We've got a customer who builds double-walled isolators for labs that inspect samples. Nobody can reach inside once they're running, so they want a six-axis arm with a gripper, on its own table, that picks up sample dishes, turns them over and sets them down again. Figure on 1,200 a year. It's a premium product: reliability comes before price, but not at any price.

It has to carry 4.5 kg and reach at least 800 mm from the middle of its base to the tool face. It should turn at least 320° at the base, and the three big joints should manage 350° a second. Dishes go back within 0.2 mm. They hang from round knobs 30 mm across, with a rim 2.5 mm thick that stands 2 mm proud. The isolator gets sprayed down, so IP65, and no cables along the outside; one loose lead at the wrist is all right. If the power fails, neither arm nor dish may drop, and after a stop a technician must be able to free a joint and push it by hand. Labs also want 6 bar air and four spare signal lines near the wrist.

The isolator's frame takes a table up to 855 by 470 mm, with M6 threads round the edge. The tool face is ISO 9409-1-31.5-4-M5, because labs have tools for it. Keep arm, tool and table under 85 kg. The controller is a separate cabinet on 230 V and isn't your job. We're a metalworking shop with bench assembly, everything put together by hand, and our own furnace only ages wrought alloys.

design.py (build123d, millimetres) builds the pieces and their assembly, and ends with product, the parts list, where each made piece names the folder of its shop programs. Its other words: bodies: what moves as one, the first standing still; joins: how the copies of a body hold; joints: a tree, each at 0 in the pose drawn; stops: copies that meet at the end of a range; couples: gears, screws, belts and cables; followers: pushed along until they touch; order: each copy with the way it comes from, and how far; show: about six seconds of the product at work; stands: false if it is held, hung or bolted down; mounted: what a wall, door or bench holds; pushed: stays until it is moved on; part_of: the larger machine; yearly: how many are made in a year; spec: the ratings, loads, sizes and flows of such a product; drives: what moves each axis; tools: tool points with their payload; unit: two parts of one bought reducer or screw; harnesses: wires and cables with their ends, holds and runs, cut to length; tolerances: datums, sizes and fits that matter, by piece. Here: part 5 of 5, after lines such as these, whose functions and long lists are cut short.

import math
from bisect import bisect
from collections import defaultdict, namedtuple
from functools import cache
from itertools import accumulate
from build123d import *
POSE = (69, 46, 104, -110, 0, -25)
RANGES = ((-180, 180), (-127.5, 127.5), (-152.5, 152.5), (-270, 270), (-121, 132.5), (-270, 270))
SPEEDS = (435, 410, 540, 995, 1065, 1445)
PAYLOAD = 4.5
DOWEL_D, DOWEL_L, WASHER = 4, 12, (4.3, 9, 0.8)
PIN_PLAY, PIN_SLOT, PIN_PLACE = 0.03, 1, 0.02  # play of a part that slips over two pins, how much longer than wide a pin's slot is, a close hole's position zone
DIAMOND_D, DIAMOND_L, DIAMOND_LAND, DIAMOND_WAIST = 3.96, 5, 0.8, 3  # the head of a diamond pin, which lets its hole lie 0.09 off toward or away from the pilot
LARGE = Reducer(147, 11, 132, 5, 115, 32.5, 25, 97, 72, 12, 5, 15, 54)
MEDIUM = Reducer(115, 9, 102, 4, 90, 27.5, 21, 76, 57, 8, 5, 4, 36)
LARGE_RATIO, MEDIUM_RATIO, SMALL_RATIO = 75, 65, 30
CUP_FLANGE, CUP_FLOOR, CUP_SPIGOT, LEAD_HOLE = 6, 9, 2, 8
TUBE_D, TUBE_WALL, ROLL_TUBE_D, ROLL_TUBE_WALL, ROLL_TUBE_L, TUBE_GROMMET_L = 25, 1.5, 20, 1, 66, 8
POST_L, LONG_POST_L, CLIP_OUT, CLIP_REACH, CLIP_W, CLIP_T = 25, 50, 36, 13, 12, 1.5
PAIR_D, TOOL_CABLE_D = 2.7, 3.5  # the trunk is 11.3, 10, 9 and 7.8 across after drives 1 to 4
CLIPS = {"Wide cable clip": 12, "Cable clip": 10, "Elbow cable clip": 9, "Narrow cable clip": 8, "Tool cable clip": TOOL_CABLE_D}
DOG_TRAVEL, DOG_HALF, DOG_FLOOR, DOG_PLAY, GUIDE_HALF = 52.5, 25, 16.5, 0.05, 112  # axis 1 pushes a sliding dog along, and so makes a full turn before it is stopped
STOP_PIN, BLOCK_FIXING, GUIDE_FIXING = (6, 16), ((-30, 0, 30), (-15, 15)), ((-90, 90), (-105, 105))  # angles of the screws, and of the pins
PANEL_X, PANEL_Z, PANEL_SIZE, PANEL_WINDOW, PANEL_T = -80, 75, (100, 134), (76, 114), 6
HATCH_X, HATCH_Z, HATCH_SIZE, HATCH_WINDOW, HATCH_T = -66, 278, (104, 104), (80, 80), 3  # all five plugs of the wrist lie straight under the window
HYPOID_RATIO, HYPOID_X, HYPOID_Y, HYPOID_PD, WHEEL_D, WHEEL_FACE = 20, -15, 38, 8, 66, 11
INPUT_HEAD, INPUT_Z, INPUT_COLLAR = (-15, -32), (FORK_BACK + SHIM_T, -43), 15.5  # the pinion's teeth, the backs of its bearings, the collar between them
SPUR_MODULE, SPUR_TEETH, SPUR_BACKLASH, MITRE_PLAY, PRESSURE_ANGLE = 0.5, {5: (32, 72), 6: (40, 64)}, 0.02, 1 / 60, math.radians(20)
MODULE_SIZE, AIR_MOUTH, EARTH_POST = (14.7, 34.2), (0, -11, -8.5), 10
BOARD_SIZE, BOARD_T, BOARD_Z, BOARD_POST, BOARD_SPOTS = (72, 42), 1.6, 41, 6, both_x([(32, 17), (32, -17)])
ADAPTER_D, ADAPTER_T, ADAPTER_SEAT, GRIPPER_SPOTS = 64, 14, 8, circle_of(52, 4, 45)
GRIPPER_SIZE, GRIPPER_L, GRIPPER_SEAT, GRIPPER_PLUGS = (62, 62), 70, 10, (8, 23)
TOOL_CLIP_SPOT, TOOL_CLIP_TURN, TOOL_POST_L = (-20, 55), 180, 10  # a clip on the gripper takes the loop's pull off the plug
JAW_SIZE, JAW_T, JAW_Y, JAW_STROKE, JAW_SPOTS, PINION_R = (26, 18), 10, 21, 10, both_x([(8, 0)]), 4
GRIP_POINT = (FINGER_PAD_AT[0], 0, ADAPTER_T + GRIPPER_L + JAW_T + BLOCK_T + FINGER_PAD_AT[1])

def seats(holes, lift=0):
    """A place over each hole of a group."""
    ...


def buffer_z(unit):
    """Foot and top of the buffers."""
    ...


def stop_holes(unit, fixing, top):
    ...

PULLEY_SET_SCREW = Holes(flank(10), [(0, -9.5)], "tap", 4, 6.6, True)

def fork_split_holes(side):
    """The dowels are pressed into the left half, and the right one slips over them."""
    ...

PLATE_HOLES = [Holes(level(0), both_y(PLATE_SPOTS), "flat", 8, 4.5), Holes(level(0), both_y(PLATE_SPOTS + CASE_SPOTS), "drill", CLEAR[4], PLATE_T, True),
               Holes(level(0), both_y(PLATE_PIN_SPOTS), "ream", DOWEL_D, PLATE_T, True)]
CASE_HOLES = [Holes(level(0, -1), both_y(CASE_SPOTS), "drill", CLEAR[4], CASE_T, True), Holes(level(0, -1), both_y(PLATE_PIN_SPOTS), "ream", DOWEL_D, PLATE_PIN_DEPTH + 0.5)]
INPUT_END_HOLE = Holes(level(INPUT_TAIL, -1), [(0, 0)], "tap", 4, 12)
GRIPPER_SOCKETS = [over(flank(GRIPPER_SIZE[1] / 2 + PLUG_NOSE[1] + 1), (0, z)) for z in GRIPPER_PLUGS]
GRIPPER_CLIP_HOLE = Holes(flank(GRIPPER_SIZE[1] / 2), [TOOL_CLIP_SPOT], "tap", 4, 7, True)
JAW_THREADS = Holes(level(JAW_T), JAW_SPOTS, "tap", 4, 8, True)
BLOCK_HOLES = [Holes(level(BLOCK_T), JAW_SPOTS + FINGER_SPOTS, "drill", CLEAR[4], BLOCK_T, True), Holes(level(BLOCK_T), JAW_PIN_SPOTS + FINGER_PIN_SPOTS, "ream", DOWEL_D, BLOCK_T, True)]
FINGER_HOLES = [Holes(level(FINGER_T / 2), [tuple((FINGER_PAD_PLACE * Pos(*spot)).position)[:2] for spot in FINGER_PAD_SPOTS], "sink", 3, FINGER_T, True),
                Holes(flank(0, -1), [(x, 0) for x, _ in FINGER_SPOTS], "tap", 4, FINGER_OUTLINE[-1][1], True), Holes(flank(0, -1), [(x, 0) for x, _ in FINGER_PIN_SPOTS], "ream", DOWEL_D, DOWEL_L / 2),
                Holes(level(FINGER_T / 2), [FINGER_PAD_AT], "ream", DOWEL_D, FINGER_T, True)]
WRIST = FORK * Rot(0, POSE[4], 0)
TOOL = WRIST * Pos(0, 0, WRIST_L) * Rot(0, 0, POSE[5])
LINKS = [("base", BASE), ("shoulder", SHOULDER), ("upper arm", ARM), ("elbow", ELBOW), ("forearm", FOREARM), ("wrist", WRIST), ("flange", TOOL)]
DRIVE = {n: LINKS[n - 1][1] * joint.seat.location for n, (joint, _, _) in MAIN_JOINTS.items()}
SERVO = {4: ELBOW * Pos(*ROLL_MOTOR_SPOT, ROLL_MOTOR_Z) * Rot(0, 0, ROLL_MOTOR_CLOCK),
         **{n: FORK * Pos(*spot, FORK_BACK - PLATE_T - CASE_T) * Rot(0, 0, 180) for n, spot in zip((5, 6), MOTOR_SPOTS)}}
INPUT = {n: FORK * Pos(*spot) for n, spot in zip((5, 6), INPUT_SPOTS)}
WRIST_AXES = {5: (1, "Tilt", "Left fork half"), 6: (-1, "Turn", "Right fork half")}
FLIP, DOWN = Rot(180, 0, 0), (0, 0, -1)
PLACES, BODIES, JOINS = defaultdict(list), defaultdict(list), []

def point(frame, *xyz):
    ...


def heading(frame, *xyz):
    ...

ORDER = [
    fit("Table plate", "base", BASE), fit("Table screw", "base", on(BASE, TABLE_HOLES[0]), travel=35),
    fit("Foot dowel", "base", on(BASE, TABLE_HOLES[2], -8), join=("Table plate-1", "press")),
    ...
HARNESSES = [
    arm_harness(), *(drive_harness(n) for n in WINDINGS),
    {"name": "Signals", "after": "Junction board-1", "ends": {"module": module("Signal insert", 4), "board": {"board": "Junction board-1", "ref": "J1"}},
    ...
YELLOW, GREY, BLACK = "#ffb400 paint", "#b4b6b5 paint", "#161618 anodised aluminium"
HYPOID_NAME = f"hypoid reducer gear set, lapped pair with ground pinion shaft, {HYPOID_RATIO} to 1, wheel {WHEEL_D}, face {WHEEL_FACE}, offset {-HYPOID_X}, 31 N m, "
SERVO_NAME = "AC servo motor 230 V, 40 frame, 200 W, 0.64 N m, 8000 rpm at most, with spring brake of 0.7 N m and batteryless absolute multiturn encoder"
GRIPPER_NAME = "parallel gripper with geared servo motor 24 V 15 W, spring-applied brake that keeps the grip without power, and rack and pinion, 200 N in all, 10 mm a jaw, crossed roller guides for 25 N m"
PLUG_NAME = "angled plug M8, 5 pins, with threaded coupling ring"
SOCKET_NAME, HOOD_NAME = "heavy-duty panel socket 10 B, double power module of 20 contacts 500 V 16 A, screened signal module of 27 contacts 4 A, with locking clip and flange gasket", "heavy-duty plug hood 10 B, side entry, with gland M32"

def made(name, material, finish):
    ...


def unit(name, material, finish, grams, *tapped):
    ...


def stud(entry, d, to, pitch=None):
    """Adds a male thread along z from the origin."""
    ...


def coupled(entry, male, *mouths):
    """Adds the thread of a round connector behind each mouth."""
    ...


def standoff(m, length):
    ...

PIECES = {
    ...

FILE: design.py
    "Servo rotor": unit(SERVO_NAME, "steel", "steel", 165),
    "Motor bracket": made("Motor bracket", "aluminium 6061-T6", "aluminium"),
    "Ring pulley": made("Ring pulley", "aluminium 7075-T6", "aluminium"),
    "Motor pulley": unit("timing pulley HTD 3M, 25 teeth, 9 mm belt, one flange, bore 8, keyway", "aluminium", "aluminium", 15, PULLEY_SET_SCREW),
    "Belt": {**unit("timing belt round-tooth 3 mm, 9 wide, endless, 180 long, 60 teeth", "rubber", "black rubber", 4), "flexible": True},
    "Left fork half": made("Left fork half", "aluminium A356", GREY),
    "Right fork half": made("Right fork half", "aluminium A356", GREY),
    "Cheek cap": made("Cheek cap", "aluminium 6061-T6", GREY),
    "Wrist plate": made("Wrist plate", "aluminium 6061-T6", "aluminium"),
    "Gear case": made("Gear case", "aluminium 6061-T6", "aluminium"),
    "Wrist body": made("Wrist body", "aluminium 7075-T6", BLACK),
    "Body cover": made("Body cover", "aluminium 5052-H32", BLACK),
    "Tilt wheel": unit(HYPOID_NAME + "right hand", "case-hardened steel", "steel", 165),
    "Tilt pinion": unit(HYPOID_NAME + "right hand", "case-hardened steel", "steel", 62, INPUT_END_HOLE),
    "Turn wheel": unit(HYPOID_NAME + "left hand", "case-hardened steel", "steel", 165),
    "Turn pinion": unit(HYPOID_NAME + "left hand", "case-hardened steel", "steel", 62, INPUT_END_HOLE),
    "Tilt motor gear": made("Tilt motor gear", "case-hardening steel 16MnCr5", "steel"),
    "Tilt gear": made("Tilt gear", "case-hardening steel 16MnCr5", "steel"),
    "Turn motor gear": made("Turn motor gear", "case-hardening steel 16MnCr5", "steel"),
    "Turn gear": made("Turn gear", "case-hardening steel 16MnCr5", "steel"),
    "Wheel shim": made("Wheel shim", "stainless steel 304", "stainless steel"),
    "Trunnion shim": unit("precision shim ring 43 x 47 x 0.5", "spring steel", "steel", 1.1),
    "Input shim": unit("precision shim ring 20 x 24 x 0.5", "spring steel", "steel", 0.5),
    "Spindle shim": unit("precision shim ring 25 x 28 x 0.5", "spring steel", "steel", 0.5),
    "Mitre shim": unit("precision shim ring 10 x 13 x 0.5", "spring steel", "steel", 0.2),
    "Cross shaft": made("Cross shaft", "alloy steel 42CrMo4", "steel"),
    "Flange": made("Flange", "alloy steel 42CrMo4", "blackened steel"),
    "Mitre gear": unit("ground mitre gear, lapped in pairs, module 1.25, 20 teeth, bore 10, keyway", "case-hardened steel", "steel", 23),
    "Rotor bearing outer ring": unit("ball bearing 6807-2RZ C3, 35 x 47 x 7", "bearing steel", "steel", 19),
    "Rotor bearing inner ring": unit("ball bearing 6807-2RZ C3, 35 x 47 x 7", "bearing steel", "steel", 10),
    "Trunnion bearing outer ring": unit("angular contact ball bearing 71807, 35 x 47 x 7", "bearing steel", "steel", 19),
    "Trunnion bearing inner ring": unit("angular contact ball bearing 71807, 35 x 47 x 7", "bearing steel", "steel", 10),
    "Spindle bearing outer ring": unit("angular contact ball bearing 71902, 15 x 28 x 7", "bearing steel", "steel", 10),
    "Spindle bearing inner ring": unit("angular contact ball bearing 71902, 15 x 28 x 7", "bearing steel", "steel", 5),
    "Input bearing outer ring": unit("angular contact ball bearing 71901, 12 x 24 x 6", "bearing steel", "steel", 7),
    "Input bearing inner ring": unit("angular contact ball bearing 71901, 12 x 24 x 6", "bearing steel", "steel", 3),
    "Cross bearing outer ring": {"bought": "BEARING 6902"},
    "Cross bearing inner ring": {"bought": "BEARING 6902"},
    "Cap bearing outer ring": {"bought": "BEARING 6800"},
    "Cap bearing inner ring": {"bought": "BEARING 6800"},
    "Trunnion seal": unit("rotary shaft seal 40 x 47 x 4, FKM", "rubber FKM", "black rubber", 3),
    "Flange seal": unit("rotary shaft seal 20 x 28 x 4, FKM", "rubber FKM", "black rubber", 2),
    "Input seal": unit("rotary shaft seal 12 x 22 x 5, FKM", "rubber FKM", "black rubber", 2),
    "Cap O-ring": {"bought": "ORING 64.6x1.5", "material": "rubber FKM"},
    "Shaft key": unit("parallel key DIN 6885 A 3 x 3 x 10", "steel C45", "steel", 0.7),
    "Motor key": unit("parallel key DIN 6885 A 2 x 2 x 14", "steel C45", "steel", 0.4),
    "Gear key": unit("parallel key DIN 6885 A 3 x 3 x 12", "steel C45", "steel", 0.8),
    "Adapter": made("Adapter", "aluminium 6061-T6", BLACK),
    "Gripper": coupled(unit(GRIPPER_NAME, "aluminium", "#d9d0b8 anodised aluminium", 600, GRIPPER_CLIP_HOLE), True, *GRIPPER_SOCKETS),
    "Gripper rotor": unit(GRIPPER_NAME, "steel", "steel", 80),
    "Jaw": unit(GRIPPER_NAME, "stainless steel", "stainless steel", 50, JAW_THREADS),
    "Jaw block": made("Jaw block", "aluminium 6061-T6", "aluminium"),
    "Finger": made("Finger", "aluminium 6061-T6", "aluminium"),
    "Finger pad": made("Finger pad", "aluminium 6061-T6", "aluminium"),
    "Body gasket": made("Body gasket", "rubber NBR", "black rubber"),
    "Bearing spacer": made("Bearing spacer", "alloy steel 42CrMo4", "steel"),
    "Seal sleeve": made("Seal sleeve", "stainless steel 420", "stainless steel"),
    "Main socket": unit(SOCKET_NAME, "aluminium", "grey paint", 70),
    "Contact insert": unit(SOCKET_NAME, "PC", "light grey plastic", 70),
    "Signal insert": unit(SOCKET_NAME, "PC", "light grey plastic", 50),
    "Hood lever": unit(SOCKET_NAME, "PC", "black plastic", 60),
    "Hood": unit(HOOD_NAME, "aluminium", "grey paint", 230),
    "Hood gland": unit(HOOD_NAME, "brass", "nickel", 80),
    "Brake selector": stud(unit("brake release selector switch, 6 ways, push to make, 24 V 2 A", "brass", "black plastic", 15), 10, PANEL_T + 6, 1),
    "Air inlet": stud(unit("bulkhead push-in elbow M10 x 1, long, for 3 mm hose", "brass", "nickel", 18), 10, PANEL_T + 6, 1),
    "Air outlet": stud(unit("bulkhead push-in elbow M10 x 1, for 3 mm hose", "brass", "nickel", 16), 10, HATCH_T + 6, 1),
    "Tool socket": stud(unit("panel socket M8, 4 pins", "brass", "nickel", 9), 10, HATCH_T + 6, 1),
    "Panel nut": {**unit("panel nut M10 x 1", "brass", "nickel", 2), "threads": [{"male": False, "d": 10, "pitch": 1, "from": [0, 0, 0], "to": [0, 0, 3]}]},
    "Tool plug": unit(PLUG_NAME, "PBT", "black plastic", 4),
    "Plug nut": coupled(unit(PLUG_NAME, "brass", "nickel", 3), False, Plane.XY),
    "Socket cap": coupled(unit("sealing cap for a socket M8", "PBT", "black plastic", 0.6), False, Plane.XY),
    "Clip post": standoff(4, POST_L),
    "Long clip post": standoff(4, LONG_POST_L),
    "Short clip post": standoff(4, TOOL_POST_L),
    "Board post": standoff(3, BOARD_POST),
    "Earth stud": standoff(4, EARTH_POST),
    **{clip: unit(f"P-clip {d}, rubber lined", "steel", "zinc steel", 5) for clip, d in CLIPS.items()},
    "Cable bush": unit(f"sealing grommet for a {TOOL_CABLE_D} cable, 6 x 8", "rubber FKM", "black rubber", 0.3),
    "Large lead grommet": unit(f"push-in cable grommet {LEAD_HOLE}", "rubber NBR", "black rubber", 0.2),
    "Medium lead grommet": unit(f"push-in cable grommet {LEAD_HOLE}, short", "rubber NBR", "black rubber", 0.1),
    "Tube grommet": unit(f"push-in cable grommet {TUBE_D - 2 * TUBE_WALL:g}", "rubber NBR", "black rubber", 0.7),
    "Small tube grommet": unit(f"push-in cable grommet {ROLL_TUBE_D - 2 * ROLL_TUBE_WALL}", "rubber NBR", "black rubber", 0.6),
    "Bracket washer": {"bought": "ISO7089 M4"},
    "Output washer": {"bought": "ISO7089 M5"},
    "Forearm washer": {"bought": "ISO7089 M4"},
    "Oil plug": {"bought": "ISO4026 M6x8", "finish": "stainless steel"},
    "End washer": unit("large washer ISO 7093 M4", "steel", "zinc steel", 0.8),
    "Dowel": {"bought": "ISO2338 4x12"},
    "Diamond pin": unit(f"hardened diamond locating pin, shank {DOWEL_D} m6 x {DOWEL_L // 2}, head {DIAMOND_D} x {DIAMOND_L}", "hardened steel", "steel", 0.9),
    "Plate dowel": {"bought": "ISO2338 4x20"},
    "Split dowel": {"bought": "ISO2338 3x10"},
    "Tool dowel": {"bought": "ISO2338 5x12"},
    "Foot dowel": {"bought": "ISO2338 6x16"},
    "Foot bolt": {"bought": "ISO4762 M12x35"},
    "Table screw": {"bought": "ISO10642 M6x30", "hosted": True},
    "Output screw": {"bought": "ISO4762 M5x20"},
    "Forearm screw": {"bought": "ISO4762 M4x20"},
    "Brake screw": {"bought": "ISO4762 M3x20"},
    "Encoder screw": {"bought": "ISO4762 M3x8"},
    "Clip screw": {"bought": "ISO4762 M4x8"},
    "Limiter plug": {"bought": "ISO7380 M6x10", "finish": "stainless steel"},
    "Cover screw": {"bought": "ISO7380 M5x16", "finish": "stainless steel"},
    "Pulley screw": {"bought": "ISO4762 M3x16"},
    "Motor screw": {"bought": "ISO4762 M4x12"},
    "Bracket screw": {"bought": "ISO4762 M4x16"},
    "Set screw": {"bought": "ISO4026 M4x5"},
    "Gear set screw": {"bought": "ISO4026 M3x3"},
    "End screw": {"bought": "ISO7380 M4x12"},
    "Body screw": {"bought": "ISO7380 M3x8"},
    "Cheek screw": {"bought": "ISO10642 M3x10"},
    "Plate screw": {"bought": "ISO4762 M4x14"},
    "Case screw": {"bought": "ISO4762 M4x45"},
    "Wheel screw": {"bought": "ISO4762 M4x14"},
    "Wrist screw": {"bought": "ISO4762 M5x16"},
    "Hatch screw": {"bought": "ISO7380 M4x12"},
    "Panel screw": {"bought": "ISO4762 M4x14"},
    "Socket screw": {"bought": "ISO4762 M4x10"},
    "Earth screw": {"bought": "ISO4762 M4x6"},
    "Board screw": {"bought": "ISO4762 M3x6"},
    "Adapter screw": {"bought": "ISO4762 M5x16"},
    "Gripper screw": {"bought": "ISO4762 M4x20"},
    "Jaw screw": {"bought": "ISO4762 M4x16"},
    "Finger screw": {"bought": "ISO4762 M4x20"},
    "Pad screw": {"bought": "ISO10642 M3x16"},
}


def hinge(name, parent, child, frame, axis=(0, 0, 1)):
    return {"name": name, "type": "hinge", "on": parent, "moves": child, "at": point(frame, 0, 0, 0), "axis": heading(frame, *axis)}


def axis(n, frame, way):
    return {**hinge(f"axis {n}", LINKS[n - 1][0], LINKS[n][0], frame, way), "range": [end - POSE[n - 1] for end in RANGES[n - 1]]}


def drive(n, fixed, moving, rated, peak):
    return {"joint": f"axis {n}", "by": [fixed, moving], "rated": rated, "peak": peak, "speed": SPEEDS[n - 1], "brake": True}


def geared(n, size, copy, ratio):
    return {"follows": f"input {n}", "drive": f"axis {n}", "ratio": ratio, "between": [f"{size} reducer input-{copy}", f"{size} reducer output-{copy}"], "unit": True}


def wrist_train(n, driver):
    name, (small, large) = WRIST_AXES[n][1], SPUR_TEETH[n]
    return [{"follows": f"input {n}", "drive": driver, "ratio": -HYPOID_RATIO, "between": [f"{name} pinion-1", f"{name} wheel-1"], "unit": True},
            {"follows": f"motor {n}", "drive": f"input {n}", "ratio": -large / small, "between": [f"{name} motor gear-1", f"{name} gear-1"]}]


def held_close(*groups):
    """The position of the reamed holes among the groups."""
    return {"features": [{"at": point(place, 0, 0, 2 - holes.depth), "position": PIN_PLACE} for holes in groups if holes.kind == "ream" for place in seats(holes)]}


def move_to(seconds, *angles):
    return {"move": {f"axis {n + 1}": angle - POSE[n] for n, angle in enumerate(angles)}, "seconds": seconds}


product = {
    "name": "Six-axis sample handling arm",
    "yearly": 1200,
    "pieces": PIECES,
    "bodies": BODIES,
    # Keys (P9), dowels (m6) and shaft seals are tight by their own tolerance, and are drawn at nominal size
    "joins": JOINS,
    # The ranges are the bare arm's. With this gripper the controller holds axis 5 within -107 and +117 degrees
    "joints": [
        axis(1, DRIVE[1], (0, 0, 1)), axis(2, DRIVE[2], (0, 0, 1)), axis(3, DRIVE[3], DOWN), axis(4, DRIVE[4], (0, 0, 1)), axis(5, WRIST, (0, 1, 0)), axis(6, TOOL, (0, 0, 1)),
        *(hinge(f"input {n}", LINKS[n - 1][0], f"input {n}", DRIVE[n]) for n in DRIVE),
        *(hinge(f"input {n}", "forearm", f"input {n}", INPUT[n] * Pos(0, 0, sum(INPUT_Z) / 2)) for n in INPUT),
        {**hinge("stop dog", "base", "stop dog", DRIVE[1] * Pos(0, 0, DOG_FLOOR)), "range": [-DOG_TRAVEL, DOG_TRAVEL]},
        *(hinge(f"motor {n}", "elbow" if n == 4 else "forearm", f"motor {n}", SERVO[n]) for n in SERVO),
        hinge("cross shaft", "wrist", "cross shaft", WRIST, (0, 1, 0)), hinge("pinion", "flange", "pinion", TOOL * Pos(0, 0, GRIPPER_L)),
        *({"name": name, "type": "slide", "on": "flange", "moves": body, "at": point(TOOL, 0, side * JAW_Y, ADAPTER_T + GRIPPER_L), "axis": heading(TOOL, 0, -side, 0),
           "range": [0, JAW_STROKE]} for name, body, side in (("grip", "left finger", 1), ("second jaw", "right finger", -1))),
    ],

    "couples": [
        geared(1, "Large", 1, -LARGE_RATIO), geared(2, "Large", 2, -LARGE_RATIO), geared(3, "Medium", 1, MEDIUM_RATIO), geared(4, "Small", 1, -SMALL_RATIO),
        {"follows": "motor 4", "drive": "input 4", "between": ["Motor pulley-1", "Ring pulley-1"], "belt": "Belt-1"},
        *wrist_train(5, "axis 5"),
        {"follows": "cross shaft", "drive": "axis 6", "ratio": 1, "between": ["Mitre gear-2", "Mitre gear-1"]},
        # The cross shaft is carried round by the wrist too, so motor 6 turns 32 x (axis 5 + axis 6); only axis 6 is named
        *wrist_train(6, "cross shaft"),
        {"follows": "pinion", "drive": "grip", "ratio": -math.degrees(1 / PINION_R), "between": ["Gripper rotor-1", "Jaw-1"], "unit": True},
        {"follows": "second jaw", "drive": "pinion", "ratio": -math.radians(PINION_R), "between": ["Jaw-2", "Gripper rotor-1"], "unit": True},
    ],
    "followers": [{"joint": "stop dog", "between": [f"Large stop buffer-{k}", f"Large stop buffer-{k + 2}"], "pushed": True} for k in (1, 2)],
    "stops": [{"joint": "stop dog", "at": side * DOG_TRAVEL, "between": ["Stop dog-1", "Dog guide-1"]} for side in (1, -1)],
    # Rated: motor torque x ratio (75, 75, 65, 48, 45, 32) x efficiency (0.85 cycloidal, 0.72 strain wave and belt, 0.8 hypoid and spur); the mitre gears limit axis 6.
    # The servos, shut in their links, count with nine tenths of their torque. Drive 5 bears the torque of axis 6 too: 15.6 + 3.8 N m of weight and payload.
    # Peak: what the amplifiers are set to, within the gears' ratings. Top speeds are for moments, with 288 V of back EMF at most on the 325 V rail.
    # Brake 2 holds 450 N m against 158 of weight and payload.
    "drives": [
        drive(1, "Large stator-1", "Large rotor-1", 197, 425), drive(2, "Large stator-2", "Large rotor-2", 197, 425), drive(3, "Medium stator-1", "Medium rotor-1", 69, 175),
        drive(4, "Servo motor-1", "Servo rotor-1", 19.9, 27), drive(5, "Servo motor-2", "Servo rotor-2", 20.7, 30), {**drive(6, "Servo motor-3", "Servo rotor-3", 4.5, 6.6), "with": "axis 5"},
        {"joint": "grip", "by": ["Gripper-1", "Gripper rotor-1"], "rated": 200, "peak": 200, "speed": 50, "brake": True},
    ],
    # The arm's rating includes its tool; the drives are sized with all of it between the pads, on top of the tool's own weight.
    "tools": [{"on": "Flange-1", "at": point(TOOL, *GRIP_POINT), "payload_kg": PAYLOAD}],
    # Where two pins share a load or line up bearings and gears, neither stands in a slot: their holes are held close instead.
    "tolerances": {**{f"{size} stop block": held_close(*stop_holes(reducer, BLOCK_FIXING, buffer_z(reducer)[1])) for size, reducer in (("Large", LARGE), ("Medium", MEDIUM))},
                   **{half: held_close(fork_split_holes(side)) for side, _, half in WRIST_AXES.values()},
                   "Wrist plate": held_close(*PLATE_HOLES), "Gear case": held_close(*CASE_HOLES), "Jaw block": held_close(*BLOCK_HOLES), "Finger": held_close(FINGER_HOLES[2])},
    "harnesses": HARNESSES,
    "order": ORDER,
    "show": [
        {"move": {"grip": JAW_STROKE}, "seconds": 0.5}, move_to(1.2, 69, 20, 95, -110, 0, -25), move_to(1.5, 0, 0, 85, 0, -45, 120),
        move_to(1.5, -65, 25, 90, 0, 45, 180), move_to(0.8, -65, 45, 85, 0, 30, 180), {"move": {"grip": 0}, "seconds": 0.5},
        move_to(1.2, 0, 15, 95, -60, 15, 60), move_to(1.2, *POSE),
    ],
    "stands": False,
    "mounted": ["Table plate-1"],
    "part_of": "double-walled sample isolator",
    "spec": {"grams": 74500, "ip": 65, "mates": [["Flange-1", "PCD 31.5"]],
             "flows": [{"of": "air", "bar": 6, "in": point(PLACES["Air inlet"][0], 0, 0, PANEL_T + 4), "out": point(PLACES["Air outlet"][0], 0, 0, HATCH_T + 4), "bore": 2}],
             "loads": [{"on": "Flange-1", "newtons": round(9.81 * PAYLOAD), "way": list(DOWN), "at": point(TOOL, 0, 0, 0)}]},
}
